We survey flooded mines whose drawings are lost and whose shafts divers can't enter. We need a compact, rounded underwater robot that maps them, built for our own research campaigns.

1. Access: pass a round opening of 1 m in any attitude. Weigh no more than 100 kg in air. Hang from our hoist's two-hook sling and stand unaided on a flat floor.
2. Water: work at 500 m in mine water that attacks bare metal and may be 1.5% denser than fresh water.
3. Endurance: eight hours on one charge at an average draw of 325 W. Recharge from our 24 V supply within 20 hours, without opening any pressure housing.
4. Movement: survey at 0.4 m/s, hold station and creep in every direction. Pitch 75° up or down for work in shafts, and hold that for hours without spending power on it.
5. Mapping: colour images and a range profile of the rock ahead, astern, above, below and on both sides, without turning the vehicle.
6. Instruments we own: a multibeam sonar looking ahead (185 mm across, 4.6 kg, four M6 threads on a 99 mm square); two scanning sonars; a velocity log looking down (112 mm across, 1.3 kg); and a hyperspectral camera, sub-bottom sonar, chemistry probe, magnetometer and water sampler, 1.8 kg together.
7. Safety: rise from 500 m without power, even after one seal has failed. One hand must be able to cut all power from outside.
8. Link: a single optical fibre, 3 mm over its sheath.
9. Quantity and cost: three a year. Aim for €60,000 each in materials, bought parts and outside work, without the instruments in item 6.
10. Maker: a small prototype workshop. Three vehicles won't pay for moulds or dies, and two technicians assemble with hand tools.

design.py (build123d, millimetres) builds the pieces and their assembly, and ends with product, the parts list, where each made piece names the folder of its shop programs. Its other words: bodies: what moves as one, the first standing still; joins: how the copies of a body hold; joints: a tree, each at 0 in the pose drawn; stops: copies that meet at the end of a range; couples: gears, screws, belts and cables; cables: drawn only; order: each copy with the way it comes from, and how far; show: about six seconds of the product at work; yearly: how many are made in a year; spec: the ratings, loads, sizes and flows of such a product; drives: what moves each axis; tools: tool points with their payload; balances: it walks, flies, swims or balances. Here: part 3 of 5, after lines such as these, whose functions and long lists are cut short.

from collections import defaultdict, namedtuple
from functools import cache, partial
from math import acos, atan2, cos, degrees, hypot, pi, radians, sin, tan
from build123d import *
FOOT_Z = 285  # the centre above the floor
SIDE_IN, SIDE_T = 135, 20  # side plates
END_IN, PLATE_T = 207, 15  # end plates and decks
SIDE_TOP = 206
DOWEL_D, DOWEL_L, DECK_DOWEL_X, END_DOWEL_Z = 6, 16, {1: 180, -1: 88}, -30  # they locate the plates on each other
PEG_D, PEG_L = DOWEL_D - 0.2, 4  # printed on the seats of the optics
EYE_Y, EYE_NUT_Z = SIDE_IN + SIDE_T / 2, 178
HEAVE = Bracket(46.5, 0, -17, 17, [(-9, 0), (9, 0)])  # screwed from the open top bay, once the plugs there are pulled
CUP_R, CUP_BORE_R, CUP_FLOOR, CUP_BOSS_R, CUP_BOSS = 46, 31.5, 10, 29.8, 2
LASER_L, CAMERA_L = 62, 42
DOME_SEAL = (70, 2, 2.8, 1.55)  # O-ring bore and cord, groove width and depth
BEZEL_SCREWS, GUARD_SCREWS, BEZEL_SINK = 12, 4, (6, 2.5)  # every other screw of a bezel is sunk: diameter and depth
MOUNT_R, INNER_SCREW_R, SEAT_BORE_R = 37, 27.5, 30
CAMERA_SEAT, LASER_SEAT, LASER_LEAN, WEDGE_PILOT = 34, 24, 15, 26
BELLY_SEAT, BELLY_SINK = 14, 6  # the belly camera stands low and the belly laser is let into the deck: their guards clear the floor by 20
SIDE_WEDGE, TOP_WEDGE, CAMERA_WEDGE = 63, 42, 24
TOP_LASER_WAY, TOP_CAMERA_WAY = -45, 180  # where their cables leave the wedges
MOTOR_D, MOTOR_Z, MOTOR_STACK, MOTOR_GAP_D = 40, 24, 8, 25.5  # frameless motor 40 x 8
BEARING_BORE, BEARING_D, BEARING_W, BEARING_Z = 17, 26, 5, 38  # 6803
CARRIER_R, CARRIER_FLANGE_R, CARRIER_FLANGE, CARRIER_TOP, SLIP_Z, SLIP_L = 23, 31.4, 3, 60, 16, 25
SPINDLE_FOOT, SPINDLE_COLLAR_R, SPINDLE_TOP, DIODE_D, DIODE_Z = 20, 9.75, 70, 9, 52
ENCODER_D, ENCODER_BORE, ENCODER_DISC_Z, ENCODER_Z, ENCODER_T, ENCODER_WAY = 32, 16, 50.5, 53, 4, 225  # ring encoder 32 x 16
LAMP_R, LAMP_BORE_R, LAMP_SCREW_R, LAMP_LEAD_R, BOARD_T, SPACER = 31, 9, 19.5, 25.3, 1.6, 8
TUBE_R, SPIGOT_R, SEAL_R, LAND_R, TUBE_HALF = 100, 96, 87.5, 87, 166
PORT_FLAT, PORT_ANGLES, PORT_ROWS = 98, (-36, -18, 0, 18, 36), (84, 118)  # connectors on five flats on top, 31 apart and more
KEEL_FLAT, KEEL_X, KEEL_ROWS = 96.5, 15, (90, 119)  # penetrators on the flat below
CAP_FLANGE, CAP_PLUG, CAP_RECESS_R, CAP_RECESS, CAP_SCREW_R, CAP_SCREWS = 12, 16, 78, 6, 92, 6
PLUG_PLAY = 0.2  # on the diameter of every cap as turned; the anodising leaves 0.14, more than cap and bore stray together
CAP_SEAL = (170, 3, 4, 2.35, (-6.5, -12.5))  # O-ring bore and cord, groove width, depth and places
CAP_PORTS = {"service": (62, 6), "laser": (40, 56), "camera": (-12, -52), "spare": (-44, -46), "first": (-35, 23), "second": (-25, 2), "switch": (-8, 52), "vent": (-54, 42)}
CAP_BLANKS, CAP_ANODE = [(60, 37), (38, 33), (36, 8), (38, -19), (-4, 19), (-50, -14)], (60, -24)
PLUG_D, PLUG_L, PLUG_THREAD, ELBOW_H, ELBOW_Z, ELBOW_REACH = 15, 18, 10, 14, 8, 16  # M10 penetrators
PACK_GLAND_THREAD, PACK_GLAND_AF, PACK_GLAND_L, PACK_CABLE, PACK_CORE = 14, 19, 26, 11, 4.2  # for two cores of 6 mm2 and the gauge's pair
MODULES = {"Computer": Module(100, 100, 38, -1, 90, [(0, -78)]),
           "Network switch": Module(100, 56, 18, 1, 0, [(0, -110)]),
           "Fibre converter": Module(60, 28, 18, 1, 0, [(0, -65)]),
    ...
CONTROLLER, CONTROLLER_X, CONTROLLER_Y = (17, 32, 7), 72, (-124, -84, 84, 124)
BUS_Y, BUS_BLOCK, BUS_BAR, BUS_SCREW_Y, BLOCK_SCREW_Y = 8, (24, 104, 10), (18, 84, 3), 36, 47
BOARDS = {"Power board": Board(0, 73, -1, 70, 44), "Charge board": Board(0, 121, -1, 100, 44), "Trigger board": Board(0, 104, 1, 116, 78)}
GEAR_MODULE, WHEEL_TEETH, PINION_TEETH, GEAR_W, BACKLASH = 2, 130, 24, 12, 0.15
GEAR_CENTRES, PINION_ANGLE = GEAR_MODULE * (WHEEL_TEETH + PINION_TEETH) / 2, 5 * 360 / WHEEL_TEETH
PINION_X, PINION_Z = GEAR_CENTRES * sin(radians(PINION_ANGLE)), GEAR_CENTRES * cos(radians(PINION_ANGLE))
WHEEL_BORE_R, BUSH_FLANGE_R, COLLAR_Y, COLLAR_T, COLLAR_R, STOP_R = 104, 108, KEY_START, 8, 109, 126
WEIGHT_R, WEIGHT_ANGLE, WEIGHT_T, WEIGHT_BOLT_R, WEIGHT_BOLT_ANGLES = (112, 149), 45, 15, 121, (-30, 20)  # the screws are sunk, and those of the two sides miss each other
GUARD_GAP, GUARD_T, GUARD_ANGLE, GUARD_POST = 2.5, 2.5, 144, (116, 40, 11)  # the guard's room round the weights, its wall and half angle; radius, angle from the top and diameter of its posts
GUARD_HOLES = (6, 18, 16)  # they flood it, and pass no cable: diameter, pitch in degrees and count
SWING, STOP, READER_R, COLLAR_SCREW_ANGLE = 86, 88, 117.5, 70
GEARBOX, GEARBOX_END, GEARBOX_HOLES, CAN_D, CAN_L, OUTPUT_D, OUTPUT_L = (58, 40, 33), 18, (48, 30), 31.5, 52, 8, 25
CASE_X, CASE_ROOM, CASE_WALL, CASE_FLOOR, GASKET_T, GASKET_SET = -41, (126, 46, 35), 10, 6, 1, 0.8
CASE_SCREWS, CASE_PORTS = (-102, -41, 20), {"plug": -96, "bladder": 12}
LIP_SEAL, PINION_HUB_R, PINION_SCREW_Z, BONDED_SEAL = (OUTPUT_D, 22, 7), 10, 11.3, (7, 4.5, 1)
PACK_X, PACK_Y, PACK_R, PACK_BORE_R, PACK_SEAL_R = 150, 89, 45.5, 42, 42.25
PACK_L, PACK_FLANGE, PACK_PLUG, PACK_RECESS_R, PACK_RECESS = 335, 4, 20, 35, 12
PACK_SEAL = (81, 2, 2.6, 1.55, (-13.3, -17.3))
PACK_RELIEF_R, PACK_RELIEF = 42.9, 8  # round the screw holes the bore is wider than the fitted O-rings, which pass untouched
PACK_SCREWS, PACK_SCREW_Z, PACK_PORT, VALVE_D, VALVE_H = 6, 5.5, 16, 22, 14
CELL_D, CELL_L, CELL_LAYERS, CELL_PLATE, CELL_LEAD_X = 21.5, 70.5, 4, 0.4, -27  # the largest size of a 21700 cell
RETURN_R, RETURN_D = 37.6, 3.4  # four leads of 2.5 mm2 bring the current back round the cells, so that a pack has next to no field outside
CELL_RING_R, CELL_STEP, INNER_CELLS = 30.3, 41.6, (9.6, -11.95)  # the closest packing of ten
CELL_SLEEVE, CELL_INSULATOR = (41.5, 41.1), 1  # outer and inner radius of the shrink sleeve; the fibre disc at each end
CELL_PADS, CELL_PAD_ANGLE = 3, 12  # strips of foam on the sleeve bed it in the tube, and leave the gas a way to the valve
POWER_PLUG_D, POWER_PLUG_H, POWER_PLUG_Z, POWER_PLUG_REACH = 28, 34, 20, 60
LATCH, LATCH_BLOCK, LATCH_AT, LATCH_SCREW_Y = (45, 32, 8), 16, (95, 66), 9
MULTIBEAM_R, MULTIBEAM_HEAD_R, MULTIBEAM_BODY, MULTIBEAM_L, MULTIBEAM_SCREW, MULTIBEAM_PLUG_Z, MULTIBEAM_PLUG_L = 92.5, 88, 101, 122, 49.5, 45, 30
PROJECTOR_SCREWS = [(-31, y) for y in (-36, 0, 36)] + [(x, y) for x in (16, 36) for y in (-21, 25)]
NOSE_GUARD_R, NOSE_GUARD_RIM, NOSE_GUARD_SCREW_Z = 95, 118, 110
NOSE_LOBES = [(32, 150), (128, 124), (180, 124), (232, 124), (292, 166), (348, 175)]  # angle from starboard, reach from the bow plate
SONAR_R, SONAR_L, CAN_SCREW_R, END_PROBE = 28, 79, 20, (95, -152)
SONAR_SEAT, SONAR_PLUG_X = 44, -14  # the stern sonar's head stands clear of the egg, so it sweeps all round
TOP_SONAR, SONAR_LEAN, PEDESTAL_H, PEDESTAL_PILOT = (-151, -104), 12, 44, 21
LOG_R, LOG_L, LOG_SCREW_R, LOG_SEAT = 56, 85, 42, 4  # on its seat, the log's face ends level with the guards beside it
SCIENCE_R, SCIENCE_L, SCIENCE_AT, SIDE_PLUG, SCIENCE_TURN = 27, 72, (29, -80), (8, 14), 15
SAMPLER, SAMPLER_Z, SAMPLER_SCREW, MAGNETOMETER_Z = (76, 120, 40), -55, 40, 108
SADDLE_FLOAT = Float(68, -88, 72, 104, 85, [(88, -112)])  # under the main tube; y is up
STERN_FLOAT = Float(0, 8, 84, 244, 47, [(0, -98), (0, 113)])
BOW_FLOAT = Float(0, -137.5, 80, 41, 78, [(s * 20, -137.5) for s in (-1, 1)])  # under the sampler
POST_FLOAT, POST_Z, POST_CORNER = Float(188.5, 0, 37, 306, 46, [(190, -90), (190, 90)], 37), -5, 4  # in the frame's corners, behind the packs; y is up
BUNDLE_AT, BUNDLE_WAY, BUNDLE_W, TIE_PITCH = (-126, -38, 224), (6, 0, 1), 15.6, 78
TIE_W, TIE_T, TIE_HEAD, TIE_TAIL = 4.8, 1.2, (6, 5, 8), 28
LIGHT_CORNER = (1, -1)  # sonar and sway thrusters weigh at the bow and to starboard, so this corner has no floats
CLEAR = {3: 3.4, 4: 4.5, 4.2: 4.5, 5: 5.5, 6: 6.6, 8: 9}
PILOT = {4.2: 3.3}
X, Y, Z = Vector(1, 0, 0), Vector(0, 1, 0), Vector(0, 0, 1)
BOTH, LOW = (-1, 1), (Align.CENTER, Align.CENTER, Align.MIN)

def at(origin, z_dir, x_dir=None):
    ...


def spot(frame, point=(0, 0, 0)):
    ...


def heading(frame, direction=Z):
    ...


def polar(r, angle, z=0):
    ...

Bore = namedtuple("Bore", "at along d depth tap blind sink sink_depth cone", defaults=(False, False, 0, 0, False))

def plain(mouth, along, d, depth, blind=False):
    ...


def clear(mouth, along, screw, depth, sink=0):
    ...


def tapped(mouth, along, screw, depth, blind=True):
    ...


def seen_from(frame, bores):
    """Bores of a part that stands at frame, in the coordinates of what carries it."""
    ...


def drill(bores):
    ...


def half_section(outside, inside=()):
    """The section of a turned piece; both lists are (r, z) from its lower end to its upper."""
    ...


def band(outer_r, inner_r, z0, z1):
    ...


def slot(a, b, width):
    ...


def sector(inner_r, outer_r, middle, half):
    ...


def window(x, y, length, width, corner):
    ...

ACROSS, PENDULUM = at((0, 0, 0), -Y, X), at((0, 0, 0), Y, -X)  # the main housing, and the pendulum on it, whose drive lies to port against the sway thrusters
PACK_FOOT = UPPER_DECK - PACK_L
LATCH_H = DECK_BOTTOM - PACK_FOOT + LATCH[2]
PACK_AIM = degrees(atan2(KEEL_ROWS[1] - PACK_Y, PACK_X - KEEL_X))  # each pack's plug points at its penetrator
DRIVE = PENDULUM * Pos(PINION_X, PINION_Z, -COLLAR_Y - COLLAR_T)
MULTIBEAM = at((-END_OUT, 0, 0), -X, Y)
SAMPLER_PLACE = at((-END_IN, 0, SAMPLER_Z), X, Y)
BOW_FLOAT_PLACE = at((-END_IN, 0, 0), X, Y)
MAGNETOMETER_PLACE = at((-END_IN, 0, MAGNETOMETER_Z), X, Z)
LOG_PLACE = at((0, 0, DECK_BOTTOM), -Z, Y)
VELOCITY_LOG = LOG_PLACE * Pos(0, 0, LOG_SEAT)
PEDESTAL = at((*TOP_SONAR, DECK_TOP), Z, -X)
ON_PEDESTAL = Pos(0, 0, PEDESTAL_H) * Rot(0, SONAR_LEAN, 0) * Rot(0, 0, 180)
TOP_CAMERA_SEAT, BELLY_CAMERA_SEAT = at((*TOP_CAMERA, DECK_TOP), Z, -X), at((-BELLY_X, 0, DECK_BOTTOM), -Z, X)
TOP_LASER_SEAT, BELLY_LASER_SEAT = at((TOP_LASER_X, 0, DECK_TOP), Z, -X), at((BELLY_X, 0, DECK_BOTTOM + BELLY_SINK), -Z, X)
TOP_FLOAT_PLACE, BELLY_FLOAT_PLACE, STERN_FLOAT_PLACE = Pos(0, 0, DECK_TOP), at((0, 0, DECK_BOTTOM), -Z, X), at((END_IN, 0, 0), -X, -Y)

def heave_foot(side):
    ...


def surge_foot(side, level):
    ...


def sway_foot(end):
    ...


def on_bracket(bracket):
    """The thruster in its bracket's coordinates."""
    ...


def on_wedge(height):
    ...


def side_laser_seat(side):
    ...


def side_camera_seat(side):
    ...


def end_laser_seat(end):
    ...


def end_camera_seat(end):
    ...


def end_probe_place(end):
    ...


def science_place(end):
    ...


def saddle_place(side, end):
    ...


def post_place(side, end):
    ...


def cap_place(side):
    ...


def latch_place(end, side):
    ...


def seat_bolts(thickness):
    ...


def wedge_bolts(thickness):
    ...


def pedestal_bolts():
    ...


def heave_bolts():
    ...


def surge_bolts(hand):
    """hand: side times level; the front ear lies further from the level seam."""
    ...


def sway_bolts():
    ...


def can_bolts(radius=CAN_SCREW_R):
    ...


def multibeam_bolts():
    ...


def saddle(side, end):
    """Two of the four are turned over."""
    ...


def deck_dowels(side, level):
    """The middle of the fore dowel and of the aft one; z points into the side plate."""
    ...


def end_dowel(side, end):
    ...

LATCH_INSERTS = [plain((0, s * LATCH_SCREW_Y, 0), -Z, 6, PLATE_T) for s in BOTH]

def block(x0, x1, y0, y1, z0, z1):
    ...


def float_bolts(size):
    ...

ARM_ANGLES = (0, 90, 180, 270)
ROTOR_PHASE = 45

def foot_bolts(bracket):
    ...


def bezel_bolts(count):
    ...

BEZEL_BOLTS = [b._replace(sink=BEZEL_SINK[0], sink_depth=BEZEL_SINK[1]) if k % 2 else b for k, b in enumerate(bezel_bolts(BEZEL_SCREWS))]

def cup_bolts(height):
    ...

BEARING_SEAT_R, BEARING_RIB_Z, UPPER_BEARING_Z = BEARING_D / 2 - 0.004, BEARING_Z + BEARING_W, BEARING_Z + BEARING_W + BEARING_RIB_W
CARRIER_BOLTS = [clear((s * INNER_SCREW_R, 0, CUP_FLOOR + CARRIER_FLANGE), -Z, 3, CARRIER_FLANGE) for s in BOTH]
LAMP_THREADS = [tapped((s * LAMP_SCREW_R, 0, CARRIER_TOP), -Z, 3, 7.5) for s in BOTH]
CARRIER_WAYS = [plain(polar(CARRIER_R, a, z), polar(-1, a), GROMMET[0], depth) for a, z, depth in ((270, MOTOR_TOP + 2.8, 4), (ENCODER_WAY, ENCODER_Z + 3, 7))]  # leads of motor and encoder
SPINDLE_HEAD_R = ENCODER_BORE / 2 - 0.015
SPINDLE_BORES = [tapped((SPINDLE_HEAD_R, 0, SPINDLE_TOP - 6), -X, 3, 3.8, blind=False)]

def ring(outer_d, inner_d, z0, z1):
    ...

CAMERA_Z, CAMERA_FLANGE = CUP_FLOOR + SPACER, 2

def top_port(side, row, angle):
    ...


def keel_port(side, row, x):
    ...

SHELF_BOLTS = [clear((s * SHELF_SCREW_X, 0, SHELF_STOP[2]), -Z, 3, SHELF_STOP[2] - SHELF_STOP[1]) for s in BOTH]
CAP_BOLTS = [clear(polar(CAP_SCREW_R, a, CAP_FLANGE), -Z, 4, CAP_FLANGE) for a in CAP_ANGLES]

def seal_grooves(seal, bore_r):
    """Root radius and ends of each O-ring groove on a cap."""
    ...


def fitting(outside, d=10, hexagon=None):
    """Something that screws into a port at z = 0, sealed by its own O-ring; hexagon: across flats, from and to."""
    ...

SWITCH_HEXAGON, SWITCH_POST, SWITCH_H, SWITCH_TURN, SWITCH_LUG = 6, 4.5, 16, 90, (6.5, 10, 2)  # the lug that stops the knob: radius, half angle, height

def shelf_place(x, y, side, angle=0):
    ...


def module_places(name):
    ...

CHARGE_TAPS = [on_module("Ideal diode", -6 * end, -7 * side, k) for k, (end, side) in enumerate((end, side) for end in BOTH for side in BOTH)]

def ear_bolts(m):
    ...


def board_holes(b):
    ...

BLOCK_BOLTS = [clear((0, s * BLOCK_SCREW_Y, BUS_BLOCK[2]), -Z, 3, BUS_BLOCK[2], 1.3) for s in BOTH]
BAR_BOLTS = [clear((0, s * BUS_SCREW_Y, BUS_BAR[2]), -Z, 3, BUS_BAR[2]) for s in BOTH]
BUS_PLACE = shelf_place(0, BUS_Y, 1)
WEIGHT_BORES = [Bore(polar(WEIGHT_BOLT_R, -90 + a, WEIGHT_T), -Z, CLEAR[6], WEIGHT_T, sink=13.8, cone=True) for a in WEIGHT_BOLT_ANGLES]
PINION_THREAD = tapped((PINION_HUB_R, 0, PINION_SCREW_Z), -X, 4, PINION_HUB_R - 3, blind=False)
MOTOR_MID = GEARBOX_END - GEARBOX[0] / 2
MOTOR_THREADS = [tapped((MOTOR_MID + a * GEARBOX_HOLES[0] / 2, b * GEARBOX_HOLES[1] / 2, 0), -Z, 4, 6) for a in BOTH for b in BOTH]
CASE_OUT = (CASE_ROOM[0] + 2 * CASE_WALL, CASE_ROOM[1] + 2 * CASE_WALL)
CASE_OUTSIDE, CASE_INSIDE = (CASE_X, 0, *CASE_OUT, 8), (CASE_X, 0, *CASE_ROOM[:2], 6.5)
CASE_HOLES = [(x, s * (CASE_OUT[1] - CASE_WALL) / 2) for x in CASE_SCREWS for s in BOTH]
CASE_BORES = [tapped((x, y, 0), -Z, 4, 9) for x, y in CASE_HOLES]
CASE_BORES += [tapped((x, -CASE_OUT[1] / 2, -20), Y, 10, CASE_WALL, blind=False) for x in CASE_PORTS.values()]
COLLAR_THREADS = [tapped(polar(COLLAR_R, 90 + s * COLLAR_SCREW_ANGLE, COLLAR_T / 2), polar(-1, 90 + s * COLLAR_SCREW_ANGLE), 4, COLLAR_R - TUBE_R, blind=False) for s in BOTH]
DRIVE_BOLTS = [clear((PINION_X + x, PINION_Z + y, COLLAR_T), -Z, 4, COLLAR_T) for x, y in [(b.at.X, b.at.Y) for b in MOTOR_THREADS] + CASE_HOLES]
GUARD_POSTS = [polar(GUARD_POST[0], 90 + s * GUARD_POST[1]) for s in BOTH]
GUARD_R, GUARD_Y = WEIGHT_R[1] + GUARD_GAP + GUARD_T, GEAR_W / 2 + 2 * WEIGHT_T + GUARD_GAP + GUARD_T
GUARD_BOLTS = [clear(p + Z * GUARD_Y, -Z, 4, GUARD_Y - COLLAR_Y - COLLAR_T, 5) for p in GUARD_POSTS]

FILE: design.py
def make_pendulum_guard():  # two of these pans, rim to rim, shut the weights' whole sweep off from the cables; each rides on the tube and is screwed to a collar
    d, pitch, count = GUARD_HOLES
    with BuildPart() as guard:
        extrude(Plane.XY.offset(GUARD_Y) * sector(TUBE_R + 0.3, GUARD_R, -90, GUARD_ANGLE), amount=GUARD_Y - 0.2, dir=-Z)
        Cylinder(GUARD_R - GUARD_T, GUARD_Y - GUARD_T, align=LOW, mode=Mode.SUBTRACT)
        with Locations(*[p + Z * (COLLAR_Y + COLLAR_T) for p in GUARD_POSTS]):
            Cylinder(GUARD_POST[2] / 2, GUARD_Y - COLLAR_Y - COLLAR_T, align=LOW)
        drill(GUARD_BOLTS)
        with PolarLocations(GUARD_R - GUARD_T / 2, count, -90 - (count - 1) * pitch / 2, count * pitch):
            with Locations((0, 0, GUARD_Y / 2)):
                Cylinder(d / 2, 2 * GUARD_T, rotation=(0, 90, 0), mode=Mode.SUBTRACT)
    return guard.part


def make_drive_case():  # filled with oil through the bladder's port
    with BuildPart() as case:
        extrude(window(*CASE_OUTSIDE), amount=-CASE_ROOM[2] - CASE_FLOOR)
        extrude(window(*CASE_INSIDE), amount=-CASE_ROOM[2], mode=Mode.SUBTRACT)
        drill(CASE_BORES)
    return case.part


def make_drive_gasket():
    with BuildPart() as gasket:
        extrude(window(*CASE_OUTSIDE), amount=GASKET_T)
        extrude(window(*CASE_INSIDE), amount=GASKET_T, mode=Mode.SUBTRACT)
        drill([clear((x, y, 0), Z, 4, GASKET_T) for x, y in CASE_HOLES])
    return gasket.part


def make_worm_motor():
    back = GEARBOX_END - GEARBOX[0]
    with BuildPart() as motor:
        extrude(window(MOTOR_MID, 0, *GEARBOX[:2], 3), amount=-GEARBOX[2])
        Cylinder(6.5, 1, align=LOW)
        with Locations(at((back, 0, -GEARBOX[2] / 2), -X)):
            Cylinder(CAN_D / 2, CAN_L, align=LOW)
        with Locations(*[(back - CAN_L - 4, s * CAN_D / 3, -GEARBOX[2] / 2) for s in BOTH]):
            Box(8, 0.5, 2.8)
        drill([*MOTOR_THREADS, plain((0, 0, 1), -Z, OUTPUT_D + 0.1, GEARBOX[2] + 1)])
    return motor.part

def make_worm_shaft():
    with BuildPart() as shaft:
        revolve(half_section([(OUTPUT_D / 2, -GEARBOX[2]), (OUTPUT_D / 2, OUTPUT_L - 0.4), (OUTPUT_D / 2 - 0.4, OUTPUT_L)]), Axis.Z)
        add(block(3, OUTPUT_D, -OUTPUT_D, OUTPUT_D, COLLAR_T + 1, OUTPUT_L), mode=Mode.SUBTRACT)
    return shaft.part


def make_lip_seal():
    inner, outer, width = LIP_SEAL[0] / 2, LIP_SEAL[1] / 2, LIP_SEAL[2]
    with BuildPart() as seal:
        revolve(half_section([(outer, 0), (outer, width)], [(outer - 1.5, 0), (outer - 1.5, width - 1.5), (inner + 1.5, width - 1.5), (inner + 1.5, 1), (inner, 1), (inner, width)]), Axis.Z)
    return seal.part


def make_bonded_seal():
    return ring(*BONDED_SEAL[:2], 0, BONDED_SEAL[2])


def make_bladder():
    return fitting([(7, 0), (7, 3), (11, 5), (9.5, 8), (11, 11), (9.5, 14), (11, 17), (8, 20)])


def make_arc_scale():
    with BuildPart() as scale_:
        extrude(sector(READER_R - 5, READER_R + 5, 90, SWING + 9), amount=1.5)
    return scale_.part


def make_read_head():
    with BuildPart() as head:
        revolve(half_section([(5, GEAR_W / 2 + 2.5 - COLLAR_Y - COLLAR_T), (5, 0), (7, 0), (7, 6), (4, 12)]), Axis.Z)
    return head.part


# ---------------------------------------------------------------- battery packs

PACK_TUBE_L = PACK_L - 2 * PACK_FLANGE
PACK_MOUTH = [(PACK_RELIEF_R + 0.4, 0), (PACK_RELIEF_R, 1.2), (PACK_RELIEF_R, PACK_RELIEF + 0.2), (PACK_SEAL_R, PACK_RELIEF + 2.6), (PACK_SEAL_R, PACK_PLUG + 1), (PACK_BORE_R, PACK_PLUG + 2)]
PACK_TUBE = [(PACK_R, 0), (PACK_R, PACK_TUBE_L)], PACK_MOUTH + [(r, PACK_TUBE_L - z) for r, z in PACK_MOUTH[::-1]]
PACK_ANGLES = [k * 360 / PACK_SCREWS for k in range(PACK_SCREWS)]
PACK_BOLTS = [Bore(polar(PACK_R, a, z), polar(-1, a), CLEAR[3], PACK_R - PACK_BORE_R, sink=6.9, cone=True) for z in (PACK_SCREW_Z, PACK_TUBE_L - PACK_SCREW_Z) for a in PACK_ANGLES]
PACK_PLUG_R, PACK_PILOT_R = PACK_SEAL_R - PLUG_PLAY / 2, PACK_RELIEF_R - PLUG_PLAY / 2
PACK_CAP = ([(PACK_PLUG_R - 0.5, -PACK_PLUG), (PACK_PLUG_R, 0.5 - PACK_PLUG), (PACK_PLUG_R, -PACK_RELIEF - 0.7), (PACK_PILOT_R, -PACK_RELIEF), (PACK_PILOT_R, 0), (PACK_R, 0), (PACK_R, PACK_FLANGE - 1), (PACK_R - 1, PACK_FLANGE)],
            [(PACK_RECESS_R, -PACK_PLUG), (PACK_RECESS_R, PACK_RECESS - PACK_PLUG), (0, PACK_RECESS - PACK_PLUG), (0, PACK_FLANGE)])
PACK_CAP_BORES = [tapped(polar(PACK_PILOT_R, a, -PACK_SCREW_Z), polar(-1, a), 3, 6.5) for a in PACK_ANGLES] + [tapped((0, 0, PACK_FLANGE), -Z, PACK_PORT, PACK_FLANGE + PACK_PLUG - PACK_RECESS, blind=False)]
STACK_L = CELL_LAYERS * (CELL_L + CELL_PLATE) + CELL_PLATE + 2 * CELL_INSULATOR
STACK_END = CELL_INSULATOR + CELL_PLATE
RETURN_LEADS = [polar(RETURN_R, a, STACK_END) for a in (0, 2 * CELL_STEP, 180, -2 * CELL_STEP)]
STACK_Z = (PACK_TUBE_L - STACK_L) / 2  # 0.5 clear of each cap
LATCH_BOLTS = [clear((0, s * LATCH_SCREW_Y, LATCH_H), -Z, 5, LATCH_H) for s in BOTH]


def make_pack_tube():
    with BuildPart() as tube:
        revolve(half_section(*PACK_TUBE), Axis.Z)
        drill(PACK_BOLTS)
    return tube.part


def make_pack_cap():
    with BuildPart() as cap:
        revolve(half_section(*PACK_CAP), Axis.Z)
        for groove in seal_grooves(PACK_SEAL, PACK_SEAL_R):
            revolve(band(PACK_SEAL_R, *groove), Axis.Z, mode=Mode.SUBTRACT)
        drill(PACK_CAP_BORES)
    return cap.part


def make_cell_stack():  # four layers of ten cells, welded to nickel plates, between two fibre discs in a shrink sleeve
    layer = CELL_L + CELL_PLATE
    with BuildPart() as cells:
        Cylinder(CELL_SLEEVE[0], STACK_L, align=LOW)
        with PolarLocations(0, CELL_PADS):
            Cylinder(PACK_BORE_R - 0.05, STACK_L, CELL_PAD_ANGLE, align=None)
        with BuildSketch(*[Plane.XY.offset(STACK_END + k * layer) for k in range(CELL_LAYERS)]):
            Circle(CELL_SLEEVE[1])
            with Locations(*[polar(CELL_RING_R, (k - 3.5) * CELL_STEP) for k in range(8)], *[(x, 0) for x in INNER_CELLS]):
                Circle(CELL_D / 2, mode=Mode.SUBTRACT)
        extrude(amount=CELL_L, mode=Mode.SUBTRACT)
        with Locations(*RETURN_LEADS):
            Cylinder(RETURN_D / 2 + 0.5, STACK_L - 2 * STACK_END, align=LOW, mode=Mode.SUBTRACT)
        drill([plain((CELL_LEAD_X, 0, 0), Z, 6, STACK_L)])
    return cells.part


def make_pack_valve():
    with BuildPart() as valve:
        add(fitting([(VALVE_D / 2, 0), (VALVE_D / 2, 4), (9, 4), (9, VALVE_H - 1), (8, VALVE_H)], PACK_PORT, (19, 4, 10)))
        drill([plain(polar(5, a, VALVE_H), -Z, 4, 3, blind=True) for a in ARM_ANGLES])
    return valve.part


def make_pack_connector():  # socket and right-angle plug, mated
    r = POWER_PLUG_D / 2
    with BuildPart() as plug:
        add(fitting([(r - 2, 0), (r - 2, 7), (r, 7), (r, POWER_PLUG_H - 2), (r - 2, POWER_PLUG_H)], PACK_PORT, (25, 1, 6)))
        with Locations(at((0, 0, POWER_PLUG_Z), X)):
            Cylinder(10, POWER_PLUG_REACH - 16, align=LOW)
            Cylinder(PACK_CABLE / 2 + 1.5, POWER_PLUG_REACH, align=LOW)
    return plug.part


def make_protection_board():
    with BuildPart() as board:
        Cylinder(PACK_RECESS_R - 2, 2, align=LOW)
        with Locations(*[(s * 16, 0, 2) for s in BOTH]):
            Box(12, 30, 4, align=LOW)
    return board.part


def make_pack_latch():  # its block hangs under the deck, and its finger lies under the pack
    with BuildPart() as latch:
        extrude(window((LATCH[0] - LATCH_BLOCK) / 2, 0, *LATCH[:2], 5), amount=LATCH_H)
        add(block(LATCH_BLOCK / 2, LATCH[0], -LATCH[1], LATCH[1], 0, LATCH_H - LATCH[2]), mode=Mode.SUBTRACT)
        drill(LATCH_BOLTS)
    return latch.part


# ---------------------------------------------------------------- sonars and science units: z outward, 0 at the face that is bolted on

MULTIBEAM_THREADS = [tapped((b.at.X, b.at.Y, 0), Z, 6, 12) for b in multibeam_bolts()]
NOSE_GUARD_BOLTS = [clear(polar(NOSE_GUARD_R, a, NOSE_GUARD_SCREW_Z), polar(-1, a), 4, NOSE_GUARD_R - MULTIBEAM_HEAD_R, 4) for a in (40, 140, 220, 320)]
MULTIBEAM_THREADS += [tapped(b.at + b.along * b.depth, b.along, 4, 9) for b in NOSE_GUARD_BOLTS]


def can_threads(radius=CAN_SCREW_R):
    return [tapped((0, s * radius, 0), Z, 4, 8) for s in BOTH]


def make_multibeam_sonar():  # x to starboard, y down
    with BuildPart() as sonar:
        revolve(half_section([(MULTIBEAM_R, 0), (MULTIBEAM_R, MULTIBEAM_BODY), (MULTIBEAM_HEAD_R, MULTIBEAM_BODY), (MULTIBEAM_HEAD_R, MULTIBEAM_L - 2), (MULTIBEAM_HEAD_R - 2, MULTIBEAM_L)]), Axis.Z)
        with Locations(at((12, 2, MULTIBEAM_L + 8), X)):  # the wide projector
            Cylinder(19, 62, align=LOW)
        with Locations(*[at((-24, y, MULTIBEAM_L + 2), X) for y in (-54, -18, 18, 54)]):  # the four narrow ones
            Cylinder(11, 18, align=LOW)
        extrude(window(-50, 0, 26, 112, 4), amount=MULTIBEAM_L + 3)  # the receiving array
        with BuildSketch(Plane.XY.offset(MULTIBEAM_L)):  # the heads of the screws that hold the projectors
            with Locations(*PROJECTOR_SCREWS):
                Circle(SCREW_HEADS["cap"][3][0] / 2)
                RegularPolygon(SCREW_HEADS["cap"][3][2] / 2, 6, major_radius=False, mode=Mode.SUBTRACT)
        extrude(amount=SCREW_HEADS["cap"][3][1])
        with Locations((0, -MULTIBEAM_PLUG_Z, -MULTIBEAM_PLUG_L)):
            Cylinder(12, MULTIBEAM_PLUG_L, align=LOW)
        drill(MULTIBEAM_THREADS)
    return sonar.part


def make_nose_guard():
    wall = NOSE_GUARD_R - MULTIBEAM_HEAD_R
    with BuildPart() as guard:
        revolve(band(NOSE_GUARD_R, MULTIBEAM_HEAD_R + 0.2, MULTIBEAM_BODY, NOSE_GUARD_RIM), Axis.Z)
        for angle, reach in NOSE_LOBES:
            root, tip, rise = 44, 13, reach - NOSE_GUARD_RIM
            with BuildPart(mode=Mode.PRIVATE) as lobe:
                revolve(band(NOSE_GUARD_R, MULTIBEAM_HEAD_R + 0.2, NOSE_GUARD_RIM - wall, reach + 1), Axis.Z)
                with BuildSketch(Plane.YZ.rotated((0, 0, -angle))):
                    with BuildLine():
                        scallop = SagittaArc((tip, reach), (root + 14, NOSE_GUARD_RIM + rise / 4), -rise / 4)
                        Polyline(scallop @ 1, (root + 26, NOSE_GUARD_RIM - 1), (0, NOSE_GUARD_RIM - 1))
                        Line((0, reach), (tip, reach))
                        mirror(about=Plane.YZ)
                    make_face()
                extrude(amount=NOSE_GUARD_R + 1, mode=Mode.INTERSECT)
            add(lobe.part)
        drill(NOSE_GUARD_BOLTS)
    return guard.part


def can(outside, radius=CAN_SCREW_R, back_plug=True, plug_x=0):
    """A sealed unit with two M4 threads in its back; its cable leaves toward +x, from its own plug there or in its side."""
    with BuildPart() as unit:
        revolve(half_section(outside), Axis.Z)
        if back_plug:
            with Locations((plug_x, 0, -ELBOW_H)):
                Cylinder(PLUG_D / 2, ELBOW_H, align=LOW)
        with Locations(at((plug_x, 0, -ELBOW_Z if back_plug else SIDE_PLUG[1]), X)):
            Cylinder(5, ELBOW_REACH if back_plug else outside[0][0] + SIDE_PLUG[0], align=LOW)
        drill(can_threads(radius))
    return unit.part


def make_scanning_sonar():
    r = SONAR_R
    return can([(r - 1, 0), (r, 1), (r, 26), (r - 0.8, 27), (r, 28), (r, 44), (r + 2, 46), (r + 2, 54), (r - 0.5, 56), (r - 0.5, SONAR_L - 5), (r - 2, SONAR_L - 1.5), (r - 6, SONAR_L)], plug_x=SONAR_PLUG_X)


def make_chemistry_probe():
    return can([(26, 0), (26, 44), (20, 48), (20, 66), (16, 70)])


def make_velocity_log():
    return can([(LOG_R, 0), (LOG_R, LOG_L - 20), (LOG_R - 30, LOG_L)], LOG_SCREW_R, False)


def make_log_seat():
    with BuildPart() as seat:
        Cylinder(LOG_R, LOG_SEAT, align=LOW)
        drill([clear((0, s * LOG_SCREW_R, 0), Z, 4, LOG_SEAT) for s in BOTH])
    return seat.part


def make_hyperspectral_unit():
    return can([(SCIENCE_R, 0), (SCIENCE_R, SCIENCE_L - 6), (SCIENCE_R - 5, SCIENCE_L)], back_plug=False)


def make_sub_bottom_sonar():
    return can([(SCIENCE_R, 0), (SCIENCE_R, SCIENCE_L - 22), (SCIENCE_R - 1, SCIENCE_L - 21), (SCIENCE_R - 1, SCIENCE_L)], back_plug=False)


MAGNETOMETER_PLUG, SAMPLER_PLUG = at((0, 0, 12), -X), at((22, SAMPLER[1] / 2, 29), Y)


def make_magnetometer():
    with BuildPart() as unit:
        revolve(half_section([(20, 0), (20, 20), (18, 22)]), Axis.Z)
        with Locations(MAGNETOMETER_PLUG):
            Cylinder(4, 26, align=LOW)
        drill(can_threads(14))
    return unit.part


SAMPLER_THREADS = can_threads(SAMPLER_SCREW)


def make_water_sampler():
    with BuildPart() as unit:
        extrude(window(0, 0, *SAMPLER[:2], 8), amount=SAMPLER[2])
        with Locations(SAMPLER_PLUG):
            Cylinder(5, 10, align=LOW)
        drill(SAMPLER_THREADS)
    return unit.part


SONAR_BOLTS = seen_from(ON_PEDESTAL, [clear((0, s * CAN_SCREW_R, -50), Z, 4, 50, 40) for s in BOTH])


def make_sonar_pedestal():
    with BuildPart() as pedestal:
        revolve(band(SONAR_R + 1.5, 12, 0, 2 * PEDESTAL_H), Axis.Z)
        split(bisect_by=Plane(ON_PEDESTAL), keep=Keep.BOTTOM)
        add(block(PLUG_D / 2 + 2 - SONAR_PLUG_X, -2 * SONAR_R, -8.5, 8.5, PEDESTAL_H - 20, 2 * PEDESTAL_H), mode=Mode.SUBTRACT)
        drill(SONAR_BOLTS + [plain((s * PEDESTAL_PILOT, 0, 0), Z, PILOT[4.2], 12, blind=True) for s in BOTH])
    return pedestal.part


def make_sonar_seat():
    with BuildPart() as seat:
        with BuildSketch():
            Circle(SONAR_R + 1.5)
            add(slot((SONAR_PLUG_X, 0), (SONAR_R, 0), 18), mode=Mode.SUBTRACT)  # for plug and cable
        extrude(amount=SONAR_SEAT)
        drill([clear((0, s * CAN_SCREW_R, 0), Z, 4, SONAR_SEAT) for s in BOTH])
    return seat.part


# ---------------------------------------------------------------- standard parts, stainless A4

WASHER_T, WIDE_WASHER_T = 1.6, 1.2
SCREW_HEADS = {"cap": {3: (5.5, 3, 2.5), 4: (7, 4, 3), 5: (8.5, 5, 4), 6: (10, 6, 5)}, "button": {3: (5.7, 1.65, 2), 4: (7.6, 2.2, 2.5)}, "tapping": {4.2: (8, 3.5, 3)}}
HEXAGON_HEADS = {5: (3.5, 8)}


def make_screw(kind, d, length):
    """kind: cap (ISO 4762), button (ISO 7380), tapping, sunk (ISO 10642), set (ISO 4026) or hexagon (ISO 4017)."""
    r = d / 2
    shank = [(0.1 * d, -length), (r, 0.8 * d - length)] if kind == "tapping" else [(0.38 * d, -length), (r, 0.12 * d - length)]
    if kind == "set":
        outside, top, key = [(r, 0)], 0, d / 2
    elif kind == "hexagon":
        outside, (top, key) = [(r, 0)], HEXAGON_HEADS[d]
    elif kind == "sunk":
        outside, top, key = [(r, -0.62 * d), (1.12 * d, 0)], 0, d / 1.5
    else:
        head, top, key = SCREW_HEADS[kind][d]
        outside = [(r, 0), (head / 2, 0), (head / 2, top * (0.9 if kind == "cap" else 0.3)), (head * (0.45 if kind == "cap" else 0.3), top)]
    with BuildPart() as screw:
        revolve(half_section(shank + outside), Axis.Z)
        with BuildSketch(Plane.XY.offset(top)):
            RegularPolygon(key / 2, 6, major_radius=False)
        if kind == "hexagon":
            extrude(amount=-top)
        else:
            extrude(amount=-0.5 * key, mode=Mode.SUBTRACT)
    return screw.part


def make_washer():  # ISO 7089 M6
    return ring(12, 6.4, 0, WASHER_T)


def make_wide_washer():  # ISO 7093 M5
    return ring(15, 5.3, 0, WIDE_WASHER_T)


def make_insert(d, length):
    return ring(d + 1, d, -length, 0)


def make_dowel():  # ISO 2338
    r = DOWEL_D / 2
    with BuildPart() as pin:
        revolve(half_section([(r - 0.6, 0), (r, 0.6), (r, DOWEL_L - 0.6), (r - 0.6, DOWEL_L)]), Axis.Z)
    return pin.part


def make_cable_tie():  # drawn tight into the sheaths, with its tail toward +y
    outside = BUNDLE_W + 2 * TIE_T
    with BuildPart() as tie:
        with BuildSketch():
            RectangleRounded(outside, outside, BUNDLE_W / 4 + TIE_T)
            with Locations((BUNDLE_W / 2 + TIE_HEAD[0] / 2, 0)):
                Rectangle(TIE_T, TIE_TAIL, align=(Align.CENTER, Align.MIN))
            RectangleRounded(BUNDLE_W, BUNDLE_W, BUNDLE_W / 4, mode=Mode.SUBTRACT)
        extrude(amount=TIE_W / 2, both=True)
        with Locations((BUNDLE_W / 2, 0, 0)):
            Box(*TIE_HEAD, align=(Align.MIN, Align.CENTER, Align.CENTER))
    return tie.part


def make_o_ring(bore, cord):
    with BuildPart() as seal:
        Torus((bore + cord) / 2, cord / 2)
    return seal.part


# ---------------------------------------------------------------- every copy, in the order of assembly

CENTRE = Pos(0, 0, FOOT_Z)
PLACES, BODIES = defaultdict(list), defaultdict(list, frame=[])
JOINS, JOINTS, DRIVES, SCREWS = [], [], [], {}
OPTICS, THRUSTERS = {}, {}  # where each stands, for the cables
PLUG_TIP, PLUG_BACK, ELBOW_TIP = Pos(0, 0, PLUG_L), at((0, 0, -PLUG_THREAD), -Z), at((ELBOW_REACH, 0, ELBOW_Z), X)
SCREW_NAMES = {"cap": ("Cap screw M", "ISO4762 M"), "button": ("Button screw M", "ISO7380 M"), "sunk": ("Sunk screw M", "ISO10642 M"), "set": ("Set screw M", "ISO4026 M"), "tapping": ("Tapping screw ", "TAPPING "),
               "hexagon": ("Hexagon bolt M", "ISO4017 M")}


def xyz(vector):
    return [round(v, 4) for v in vector]


def copy_of(piece, place, body=None):
    PLACES[piece].append(CENTRE * place)
    name = f"{piece}-{len(PLACES[piece])}"
    if body:
        BODIES[body].append(name)
    return name


def arrive(steps, names, way, travel):
    steps.append({"put": names, "from": xyz(way), "travel": travel} if steps else {"put": names})
    return names[0]


def put(steps, piece, *places, way=Z, travel=40, body=None):
    """Copies of a piece, which come in along way (in their own coordinates)."""
    names = [copy_of(piece, place, body) for place in places]
    arrive(steps, names, heading(places[0], way), travel)
    return names if len(names) > 1 else names[0]


def put_group(steps, name, inner, way, travel):
    steps.append({"group": name, "steps": inner})
    arrive(steps, ["@" + name], way, travel)


def screw_in(steps, kind, d, length, frame, bores, body=None, depth=None):
    """A screw in each bore; those that point the same way go in together."""
    piece = f"{SCREW_NAMES[kind][0]}{d}x{length}"
    SCREWS[piece] = (kind, d, length)
    ways = defaultdict(list)
    for b in bores:
        ways[tuple(xyz(b.along))].append(frame * at(b.at + b.along * (b.sink_depth if depth is None else depth), -b.along))
    for places in ways.values():
        put(steps, piece, *places, travel=length + min(bores[0].sink_depth, 30) + 3, body=body)


def bolt_plate(steps, length, bores, frame=Location()):
    put(steps, "Washer", *[frame * at(b.at + b.along * b.sink_depth, -b.along) for b in bores], travel=12)
    screw_in(steps, "cap", 6, length, frame, bores, depth=bores[0].sink_depth - WASHER_T)


def hinge(name, frame, **more):
    JOINTS.append({"name": name, "type": "hinge", "on": "frame", "moves": name, "at": xyz(spot(CENTRE * frame)), "axis": xyz(heading(frame)), **more})


def thruster(name, foot, size, bracket, hand):
    body, frame, steps = name + " propeller", foot * on_bracket(size), []
    THRUSTERS[name] = frame
    put(steps, bracket, foot)
    unit = [copy_of("Thruster", frame), copy_of(hand + " propeller", frame * Rot(0, 0, ROTOR_PHASE), body)]
    arrive(steps, unit, heading(frame, X), 10)
    screw_in(steps, "cap", 3, 12, foot, foot_bolts(size))
    hinge(body, frame)
    DRIVES.append({"joint": body, "by": unit, "rated": 0.45, "peak": 0.65, "speed": 21000})  # 16 V, 24 A, 3,500 rpm
    return steps


def mount_thruster(steps, name, foot, size, bracket, hand, screw, bolts):
    put_group(steps, name + " thruster", thruster(name, foot, size, bracket, hand), heading(foot), 120)
    screw_in(steps, *screw, foot, bolts)


def open_cup(steps, piece, frame, elbow):
    """The penetrator goes in while the cup is empty, so its leads turn freely."""
    put(steps, piece, frame)
    plug = frame * at((0, 0, -CUP_BOSS), -Z, polar(1, elbow or 0))
    put(steps, "Penetrator" if elbow is None else "Elbow penetrator", plug, travel=12)
    return frame, plug * (PLUG_TIP if elbow is None else ELBOW_TIP)


def close_cup(steps, name, frame, length, ring_):
    top = frame * Pos(0, 0, length)
    put(steps, "Dome O-ring", top * Pos(0, 0, DOME_SEAL[1] / 2 - DOME_SEAL[3]), travel=10)
    put(steps, "Dome", top)
    if "belly" in name:  # the low petals face the velocity log
        top *= Rot(0, 0, 90)
    put(steps, ring_, top)
    screw_in(steps, "cap", 3, 16, top, BEZEL_BOLTS[::2] if ring_ == "Bezel" else bezel_bolts(GUARD_SCREWS))
    if ring_ == "Bezel":
        screw_in(steps, "button", 3, 14, top, BEZEL_BOLTS[1::2])


def laser(name, frame, elbow=None, ring_="Bezel"):
    body, core, steps = name + " rotor", [], []
    carrier = put(core, "Motor carrier", frame)
    races = [[copy_of("Bearing outer", frame * Pos(0, 0, z)), copy_of("Bearing inner", frame * Pos(0, 0, z), body)] for z in (UPPER_BEARING_Z, BEARING_Z)]
    arrive(core, races[0], heading(frame), 45)
    spindle = put(core, "Spindle", frame, travel=45, body=body)
    arrive(core, races[1], heading(frame, -Z), 45)
    put(core, "Circlip", frame * Pos(0, 0, BEARING_Z - 1), way=-Z, body=body)
    rotor = put(core, "Scanner rotor", frame * Pos(0, 0, MOTOR_Z), way=-Z, body=body)
    stator = put(core, "Scanner stator", frame * Pos(0, 0, MOTOR_Z), way=-Z)
    slip = [copy_of("Slip ring case", frame * Pos(0, 0, SLIP_Z)), copy_of("Slip ring rotor", frame * Pos(0, 0, SLIP_Z), body)]
    arrive(core, slip, heading(frame, -Z), 40)
    plate = put(core, "Slip ring plate", frame * Pos(0, 0, SLIP_Z), way=-Z, travel=15)
    grommets = [put(core, "Grommet", frame * at(b.at, -b.along), travel=6) for b in CARRIER_WAYS]
    put(core, "Line laser", frame * Pos(0, 0, DIODE_Z), travel=25, body=body)
    encoder = [copy_of("Encoder head", frame * Pos(0, 0, ENCODER_Z)), copy_of("Encoder disc", frame * Pos(0, 0, ENCODER_DISC_Z), body)]
    arrive(core, encoder, heading(frame), 30)
    screw_in(core, "set", 3, 3, frame, SPINDLE_BORES, body, depth=SPINDLE_HEAD_R - DIODE_D / 2 - 3)
    OPTICS[name] = open_cup(steps, "Laser cup", frame, elbow)
    put_group(steps, name + " drive", core, heading(frame), 60)
    screw_in(steps, "cap", 3, 8, frame, CARRIER_BOLTS)
    put(steps, "Lamp board", frame * Pos(0, 0, CARRIER_TOP), travel=30)
    screw_in(steps, "button", 3, 8, frame, LAMP_THREADS, depth=-BOARD_T)
    close_cup(steps, name, frame, LASER_L, ring_)
    JOINS.extend([[rotor, spindle, "glue"], [stator, carrier, "glue"], [slip[0], plate, "glue"], [plate, carrier, "glue"], [slip[1], spindle, "glue"], [encoder[0], carrier, "glue"], [encoder[1], spindle, "glue"]])
    JOINS.extend([grommet, carrier, "press"] for grommet in grommets)
    JOINS.extend(join for outer, inner in races for join in ([outer, carrier, "press"], [inner, spindle, "press"]))
    hinge(body, frame)
    DRIVES.append({"joint": body, "by": [stator, rotor], "rated": 0.1, "peak": 0.25, "speed": 720})
    return steps


def camera(name, frame, elbow=None):
    steps = []
    OPTICS[name] = open_cup(steps, "Camera cup", frame, elbow)
    put(steps, "Spacer", *[frame * Pos(s * INNER_SCREW_R, 0, CUP_FLOOR) for s in BOTH])
    put(steps, "Camera module", frame * Pos(0, 0, CAMERA_Z))
    screw_in(steps, "cap", 3, 16, frame, [plain((s * INNER_SCREW_R, 0, CAMERA_Z + CAMERA_FLANGE), -Z, 3, 0) for s in BOTH])
    close_cup(steps, name, frame, CAMERA_L, "Dome guard")
    return steps


def mount_camera(steps, name, seat, thickness=PLATE_T, piece="Camera seat", height=CAMERA_SEAT):
    put(steps, piece, seat, travel=10)
    put_group(steps, name, camera(name, seat * Pos(0, 0, height)), heading(seat), 40)
    screw_in(steps, "cap", 4, height + 16, seat, seat_bolts(thickness))


def mount_laser(steps, name, seat):
    put(steps, "Laser seat", seat, travel=10)
    put_group(steps, name, laser(name, seat * Pos(0, 0, LASER_SEAT)), heading(seat), 40)
    screw_in(steps, "cap", 4, 40, seat, seat_bolts(PLATE_T))


def mount_leaning(steps, unit, name, seat, piece, height, thickness=PLATE_T, elbow=None):
    frame = seat * on_wedge(height)
    inner = unit(name, frame, elbow)
    arrive(inner, [copy_of(piece, seat)], heading(frame, -Z), 30)
    screw_in(inner, "cap", 4, 16, seat, cup_bolts(height))
    put_group(steps, name, inner, heading(seat), 40)
    screw_in(steps, "tapping", 4.2, 25 if thickness > PLATE_T else 19, seat, wedge_bolts(thickness))


def mount_can(steps, piece, place, radius=CAN_SCREW_R):
    put(steps, piece, place, travel=20)
    screw_in(steps, "cap", 4, 16, place, can_bolts(radius))


def mount_float(steps, piece, place, size, length, turn=Location()):
    arrive(steps, [copy_of(piece, place * turn)], heading(place), size.height + 15)
    put(steps, "Wide washer", *[place * Pos(x, y, size.height - size.sink) for x, y in size.screws], travel=size.sink + 5)
    screw_in(steps, "cap", 5, length, place, float_bolts(size), depth=size.sink - WIDE_WASHER_T)


def dowels(steps, places, way=Z):
    return put(steps, "Dowel", *[place * Pos(0, 0, -DOWEL_L / 2) for place in places], way=way, travel=12)


def electronics():
    """The shelf is wired on the bench, all within the circle of its edges. What comes from a cap is plugged in at that cap's end: a cap socket takes the leads whose way is longer."""
    steps = []
    shelf = put(steps, "Shelf", Location())
    for name, m in MODULES.items():
        for place in module_places(name):
            put(steps, name, place, travel=10)
            screw_in(steps, "button", 3, 8, place, ear_bolts(m))
    JOINS.extend([fuse, f"Ideal diode-{k}", "solder"] for k, fuse in enumerate(put(steps, "Charge fuse", *CHARGE_TAPS, travel=10), 1))
    for controller in put(steps, "Motor controller", *[shelf_place(s * CONTROLLER_X, y, 1) for s in BOTH for y in CONTROLLER_Y], travel=10):
        JOINS.append([controller, shelf, "glue"])  # heat-conducting adhesive
    put(steps, "Bus block", BUS_PLACE, travel=10)
    screw_in(steps, "button", 3, 14, BUS_PLACE, BLOCK_BOLTS)
    put(steps, "Bus bar", BUS_PLACE * Pos(0, 0, BUS_BLOCK[2]), travel=10)
    screw_in(steps, "cap", 3, 10, BUS_PLACE * Pos(0, 0, BUS_BLOCK[2]), BAR_BOLTS)
    for name, size in BOARDS.items():
        place = shelf_place(*size[:3])
        put(steps, "Spacer", *[place * Pos(x, y, 0) for x, y in board_holes(size)], travel=10)
        put(steps, name, place * Pos(0, 0, SPACER), travel=10)
        screw_in(steps, "button", 3, 14, place, [plain((x, y, SPACER + BOARD_T), -Z, 3, 0) for x, y in board_holes(size)])
    return steps


CAP_FITTINGS = {-1: {"service": "Service plug", "laser": "Signal connector", "camera": "Sleeve plug", "spare": "Signal connector", "first": "Dummy plug", "second": "Dummy plug", "switch": "Magnetic switch", "vent": "Relief valve"},
                1: {"service": "Thruster connector", "laser": "Signal connector", "camera": "Sleeve plug", "spare": "Thruster connector", "first": "Charge socket", "second": "Signal connector", "switch": "Blank plug", "vent": "Blank plug"}}


def cap_port(side, name):
    return cap_place(side) * Pos(*CAP_PORTS[name], CAP_FLANGE)


def main_cap(side):
    steps, frame = [], cap_place(side)
    put(steps, "Main cap", frame)
    for z in CAP_SEAL[4]:
        put(steps, "Main O-ring", frame * Pos(0, 0, z), way=-Z, travel=20)
    put(steps, "Blank plug", *[frame * Pos(x, y, CAP_FLANGE) for x, y in CAP_BLANKS], travel=12)
    put(steps, "Anode", frame * Pos(*CAP_ANODE, CAP_FLANGE), travel=12)
    for name, piece in CAP_FITTINGS[side].items():
        put(steps, piece, cap_port(side, name), travel=12)
        if piece in ("Service plug", "Sleeve plug"):
            steps[-1]["put"].append(copy_of("Locking sleeve", cap_port(side, name)))
        if piece == "Magnetic switch":
            steps[-1]["put"].append(copy_of("Switch knob", cap_port(side, name), "switch"))
            hinge("switch", cap_port(side, name), range=[0, SWITCH_TURN], holds_by=["Switch knob-1", "Magnetic switch-1"])
    return steps


PINION_PLACE = PENDULUM * Pos(PINION_X, PINION_Z, 0) * Rot(0, 0, (270 - PINION_ANGLE + 180 / PINION_TEETH) % (360 / PINION_TEETH))
CASE_PLACE = DRIVE * Pos(0, 0, -GASKET_SET)
CASE_PLUG = CASE_PLACE * at((CASE_PORTS["plug"], -CASE_OUT[1] / 2, -20), -Y, -Z)
READER_PLACE = PENDULUM * Pos(0, READER_R, COLLAR_Y + COLLAR_T)

def pendulum(steps):
    wheel, drive, case, body = [], [], [], "pendulum"
    put(wheel, "Pendulum wheel", PENDULUM, body=body)
    for face in (PENDULUM, PENDULUM * Rot(0, 180, 0)):
        JOINS.append([put(wheel, "Pendulum bush", face, travel=20, body=body), "Pendulum wheel-1", "press"])  # the collars keep it in
        for k in range(2):
            put(wheel, "Pendulum weight", face * Pos(0, 0, GEAR_W / 2 + k * WEIGHT_T), travel=10, body=body)
        screw_in(wheel, "sunk", 6, 40, face * Pos(0, 0, GEAR_W / 2 + WEIGHT_T), WEIGHT_BORES, body, depth=0.18)
    JOINS.append([put(wheel, "Arc scale", PENDULUM * Pos(0, 0, GEAR_W / 2), travel=10, body=body), "Pendulum wheel-1", "glue"])
    put_group(steps, "pendulum wheel", wheel, Y, 220)
    reader = PENDULUM * Pos(0, 0, COLLAR_Y)
    put(steps, "Reader collar", reader, travel=160)
    screw_in(steps, "set", 4, 8, reader, COLLAR_THREADS, depth=COLLAR_R - TUBE_R - 8)
    put(steps, "Read head", READER_PLACE, travel=15)
    plate = PENDULUM * Pos(0, 0, -COLLAR_Y - COLLAR_T)
    put(drive, "Drive collar", plate)
    JOINS.append([put(drive, "Lip seal", DRIVE * Pos(0, 0, COLLAR_T - LIP_SEAL[2]), travel=10), "Drive collar-1", "press"])  # its rubber is sold oversize
    arrive(drive, [copy_of("Worm motor", DRIVE), copy_of("Worm shaft", PINION_PLACE * Pos(0, 0, -COLLAR_Y - COLLAR_T), "pinion")], -Y, 20)
    put(drive, "Bonded seal", *[plate * Pos(b.at) for b in DRIVE_BOLTS[:4]], travel=5)  # these four screws pass into the oil
    screw_in(drive, "cap", 4, 14, plate, DRIVE_BOLTS[:4], depth=-BONDED_SEAL[2])
    put(drive, "Drive gasket", DRIVE * Pos(0, 0, -GASKET_T), way=-Z)
    put(case, "Drive case", CASE_PLACE)
    put(case, "Elbow penetrator", CASE_PLUG, travel=12)
    put_group(drive, "drive case", case, -Y, 40)
    screw_in(drive, "cap", 4, 16, plate, DRIVE_BOLTS[4:])
    put(drive, "Bladder", CASE_PLACE * at((CASE_PORTS["bladder"], -CASE_OUT[1] / 2, -20), -Y), travel=12)
    put(drive, "Pinion", PINION_PLACE * Rot(180, 0, 0), way=-Z, travel=20, body="pinion")
    screw_in(drive, "set", 4, 6, PINION_PLACE * Rot(180, 0, 0), [PINION_THREAD], "pinion", depth=PINION_HUB_R - 3 - 6)
    put_group(steps, "pendulum drive", drive, -Y, 200)
    screw_in(steps, "set", 4, 8, plate, COLLAR_THREADS, depth=COLLAR_R - TUBE_R - 8)
    for face in (PENDULUM, PENDULUM * Rot(0, 180, 0)):
        put(steps, "Pendulum guard", face, travel=TUBE_HALF)
        screw_in(steps, "cap", 4, 20, face, GUARD_BOLTS)
    hinge(body, PENDULUM, range=[-STOP, STOP])
    hinge("pinion", PINION_PLACE)
    DRIVES.append({"joint": body, "by": ["Worm motor-1", "Worm shaft-1"], "rated": 17, "peak": 19, "speed": 11, "brake": True})  # 3.5 N m at 10 rpm, through 130 : 24; the brake is the self-locking worm


TOP_USE = {  # (side, row): what the connectors serve, from the bow aft
    (-1, 0): ("belly camera", "top camera", "bow camera", "multibeam", "pendulum motor"),
    (-1, 1): ("port heave", "top sonar", "sampler", "port upper surge", "port lower surge"),
    (1, 0): ("read head", "bow laser", "stern camera", "stern laser", "belly laser"),
    (1, 1): ("starboard heave", "tether", "top laser", "starboard upper surge", "starboard lower surge")}
KEEL_USE = {(-1, 0): ("hyperspectral unit", "sub-bottom sonar"), (-1, 1): ("port bow pack", "port stern pack"), (1, 0): ("velocity log", "stern sonar"), (1, 1): ("starboard bow pack", "starboard stern pack")}
PORTS = {name: ("Fibre connector" if name == "tether" else "Thruster connector" if name.endswith(("heave", "surge")) else "Signal connector", ACROSS * top_port(side, PORT_ROWS[row], angle))
         for (side, row), names in TOP_USE.items() for name, angle in zip(names, PORT_ANGLES)}
PORTS |= {name: ("Pack penetrator" if row else "Penetrator", ACROSS * keel_port(side, KEEL_ROWS[row], end * KEEL_X)) for (side, row), names in KEEL_USE.items() for name, end in zip(names, BOTH)}


def main_housing(steps):
    """The shelf goes into the bare tube; the fittings follow and are plugged in from the open ends; the caps come last."""
    tube = put(steps, "Main tube", ACROSS)
    JOINS.append([put(steps, "Leak tape", ACROSS, way=-Z, travel=TUBE_HALF + 10), tube, "glue"])
    pendulum(steps)
    put_group(steps, "electronics", electronics(), Y, 2 * TUBE_HALF)
    screw_in(steps, "cap", 3, 12, ACROSS, SHELF_BOLTS)
    for piece, place in PORTS.values():
        put(steps, piece, place, travel=12)
    for side in BOTH:
        put_group(steps, SIDES[side] + " cap", main_cap(side), side * Y, 30)
        screw_in(steps, "cap", 4, 20, cap_place(side), [b for b in CAP_BOLTS if abs(b.at.Y) > 1])


SIDES, ENDS, LEVELS = {-1: "port", 1: "starboard"}, {-1: "bow", 1: "stern"}, {-1: "lower", 1: "upper"}


def side_wall(side):
    steps, name = [], SIDES[side]
    plate = put(steps, name.capitalize() + " plate", Location())
    for end in BOTH:
        dowels(steps, [end_dowel(side, end)])
    feet = [(surge_foot(side, level), surge_bolts(side * level)) for level in BOTH] + [(sway_foot(end), sway_bolts()) for end in BOTH if side > 0]
    inserts = put(steps, "Bracket insert", *[foot * Pos(b.at.X, b.at.Y, 0) for foot, bolts in feet for b in bolts], travel=22)
    JOINS.extend([insert, plate, "press"] for insert in inserts)  # they are melted in
    put(steps, "Cross dowel", Pos(0, side * EYE_Y, EYE_NUT_Z), way=side * Y, travel=22)
    put(steps, "Lifting eye", Pos(0, side * EYE_Y, SIDE_TOP), travel=45)
    mount_thruster(steps, name + " heave", heave_foot(side), HEAVE, "Heave bracket", "Left" if side < 0 else "Right", ("tapping", 4.2, 25), heave_bolts())
    mount_camera(steps, name + " camera", side_camera_seat(side), SIDE_T)
    mount_leaning(steps, laser, name + " laser", side_laser_seat(side), "Side wedge", SIDE_WEDGE, SIDE_T)
    for end in BOTH:
        mount_float(steps, "Saddle float", saddle_place(side, end), saddle(side, end), 100, Location() if side == end else at((0, 0, SADDLE_FLOAT.height), -Z, X))
        if (end, side) != LIGHT_CORNER:
            mount_float(steps, "Post float", post_place(side, end), POST_FLOAT, 20)
    return steps


def upper_deck():
    steps, sonar = [], []
    put(steps, "Upper deck", Location())
    for side in BOTH:
        dowels(steps, deck_dowels(side, 1))
    mount_leaning(steps, camera, "top camera", TOP_CAMERA_SEAT, "Camera wedge", CAMERA_WEDGE, elbow=TOP_CAMERA_WAY)
    put(sonar, "Sonar pedestal", PEDESTAL)
    put(sonar, "Scanning sonar", PEDESTAL * ON_PEDESTAL, travel=20)
    screw_in(sonar, "cap", 4, 16, PEDESTAL, SONAR_BOLTS)
    put_group(steps, "top sonar", sonar, Z, 20)
    screw_in(steps, "tapping", 4.2, 19, PEDESTAL, pedestal_bolts())
    return steps


def lower_deck():
    steps = []
    deck_ = put(steps, "Lower deck", Location())
    for side in BOTH:
        dowels(steps, deck_dowels(side, -1))
    JOINS.append([dowels(steps, [BELLY_LASER_SEAT * Pos(MOUNT_R, 0, PEG_L - DOWEL_L / 2)]), deck_, "press"])
    JOINS.extend([insert, deck_, "press"] for insert in put(steps, "Latch insert", *[latch_place(e, s) * Pos(b.at) for e in BOTH for s in BOTH for b in LATCH_INSERTS], travel=12))
    mount_camera(steps, "belly camera", BELLY_CAMERA_SEAT, piece="Belly seat", height=BELLY_SEAT)
    put(steps, "Log seat", LOG_PLACE, travel=10)
    put(steps, "Velocity log", VELOCITY_LOG, travel=20)
    screw_in(steps, "cap", 4, LOG_SEAT + 16, LOG_PLACE, can_bolts(LOG_SCREW_R))
    mount_can(steps, "Hyperspectral unit", science_place(-1))
    mount_can(steps, "Sub-bottom sonar", science_place(1))
    return steps


STERN_SONAR = end_probe_place(1) * Pos(0, 0, SONAR_SEAT)


def end_wall(end):
    steps, name = [], ENDS[end]
    put(steps, name.capitalize() + " plate", Location())
    mount_laser(steps, name + " laser", end_laser_seat(end))
    mount_camera(steps, name + " camera", end_camera_seat(end))
    if end > 0:
        put(steps, "Sonar seat", end_probe_place(end), travel=10)
        put(steps, "Scanning sonar", STERN_SONAR, travel=20)
        screw_in(steps, "cap", 4, SONAR_SEAT + 16, end_probe_place(end), can_bolts())
        mount_float(steps, "Stern float", STERN_FLOAT_PLACE, STERN_FLOAT, 60)
    else:
        mount_can(steps, "Chemistry probe", end_probe_place(end))
        mount_can(steps, "Water sampler", SAMPLER_PLACE, SAMPLER_SCREW)
        mount_can(steps, "Magnetometer", MAGNETOMETER_PLACE, 14)
        mount_float(steps, "Bow float", BOW_FLOAT_PLACE, BOW_FLOAT, 90)
        put(steps, "Multibeam sonar", MULTIBEAM)
        bolt_plate(steps, 25, multibeam_bolts(), MULTIBEAM)
    return steps


def pack_place(end, side):
    return Pos(end * PACK_X, side * PACK_Y, PACK_FOOT)


def pack_plug(end, side):
    return pack_place(end, side) * at((0, 0, 0), -Z, (-end * cos(radians(PACK_AIM)), side * sin(radians(PACK_AIM)), 0))


def battery_pack(name, end, side):
    steps, tube_place = [], pack_place(end, side) * Pos(0, 0, PACK_FLANGE)
    tube = put(steps, "Pack tube", tube_place)
    cells = put(steps, "Cell stack", tube_place * Pos(0, 0, STACK_Z), travel=PACK_TUBE_L)
    JOINS.append([cells, tube, "glue"])  # with silicone, along its pads; the whole pack is what is swapped
    JOINS.append([put(steps, "Protection board", tube_place * at((0, 0, STACK_Z), -Z, X), travel=20), cells, "glue"])
    for level in BOTH:
        inner, place = [], tube_place * at((0, 0, PACK_TUBE_L * (level > 0)), level * Z, X)
        put(inner, "Pack cap", place)
        for z in PACK_SEAL[4]:
            put(inner, "Pack O-ring", place * Pos(0, 0, z), way=-Z, travel=15)
        put(inner, *(("Pack valve", place * Pos(0, 0, PACK_FLANGE)) if level > 0 else ("Pack connector", pack_plug(end, side))), travel=12)
        put_group(steps, f"{name} {LEVELS[level]} cap", inner, level * Z, 25)
    screw_in(steps, "sunk", 3, 8, tube_place, PACK_BOLTS, depth=0.09)
    return steps


def fairing(name, inward):
    steps = []
    shell = put(steps, name + " fairing", Location())
    JOINS.append([put(steps, name + " core", Location(), way=inward, travel=100), shell, "glue"])
    return steps
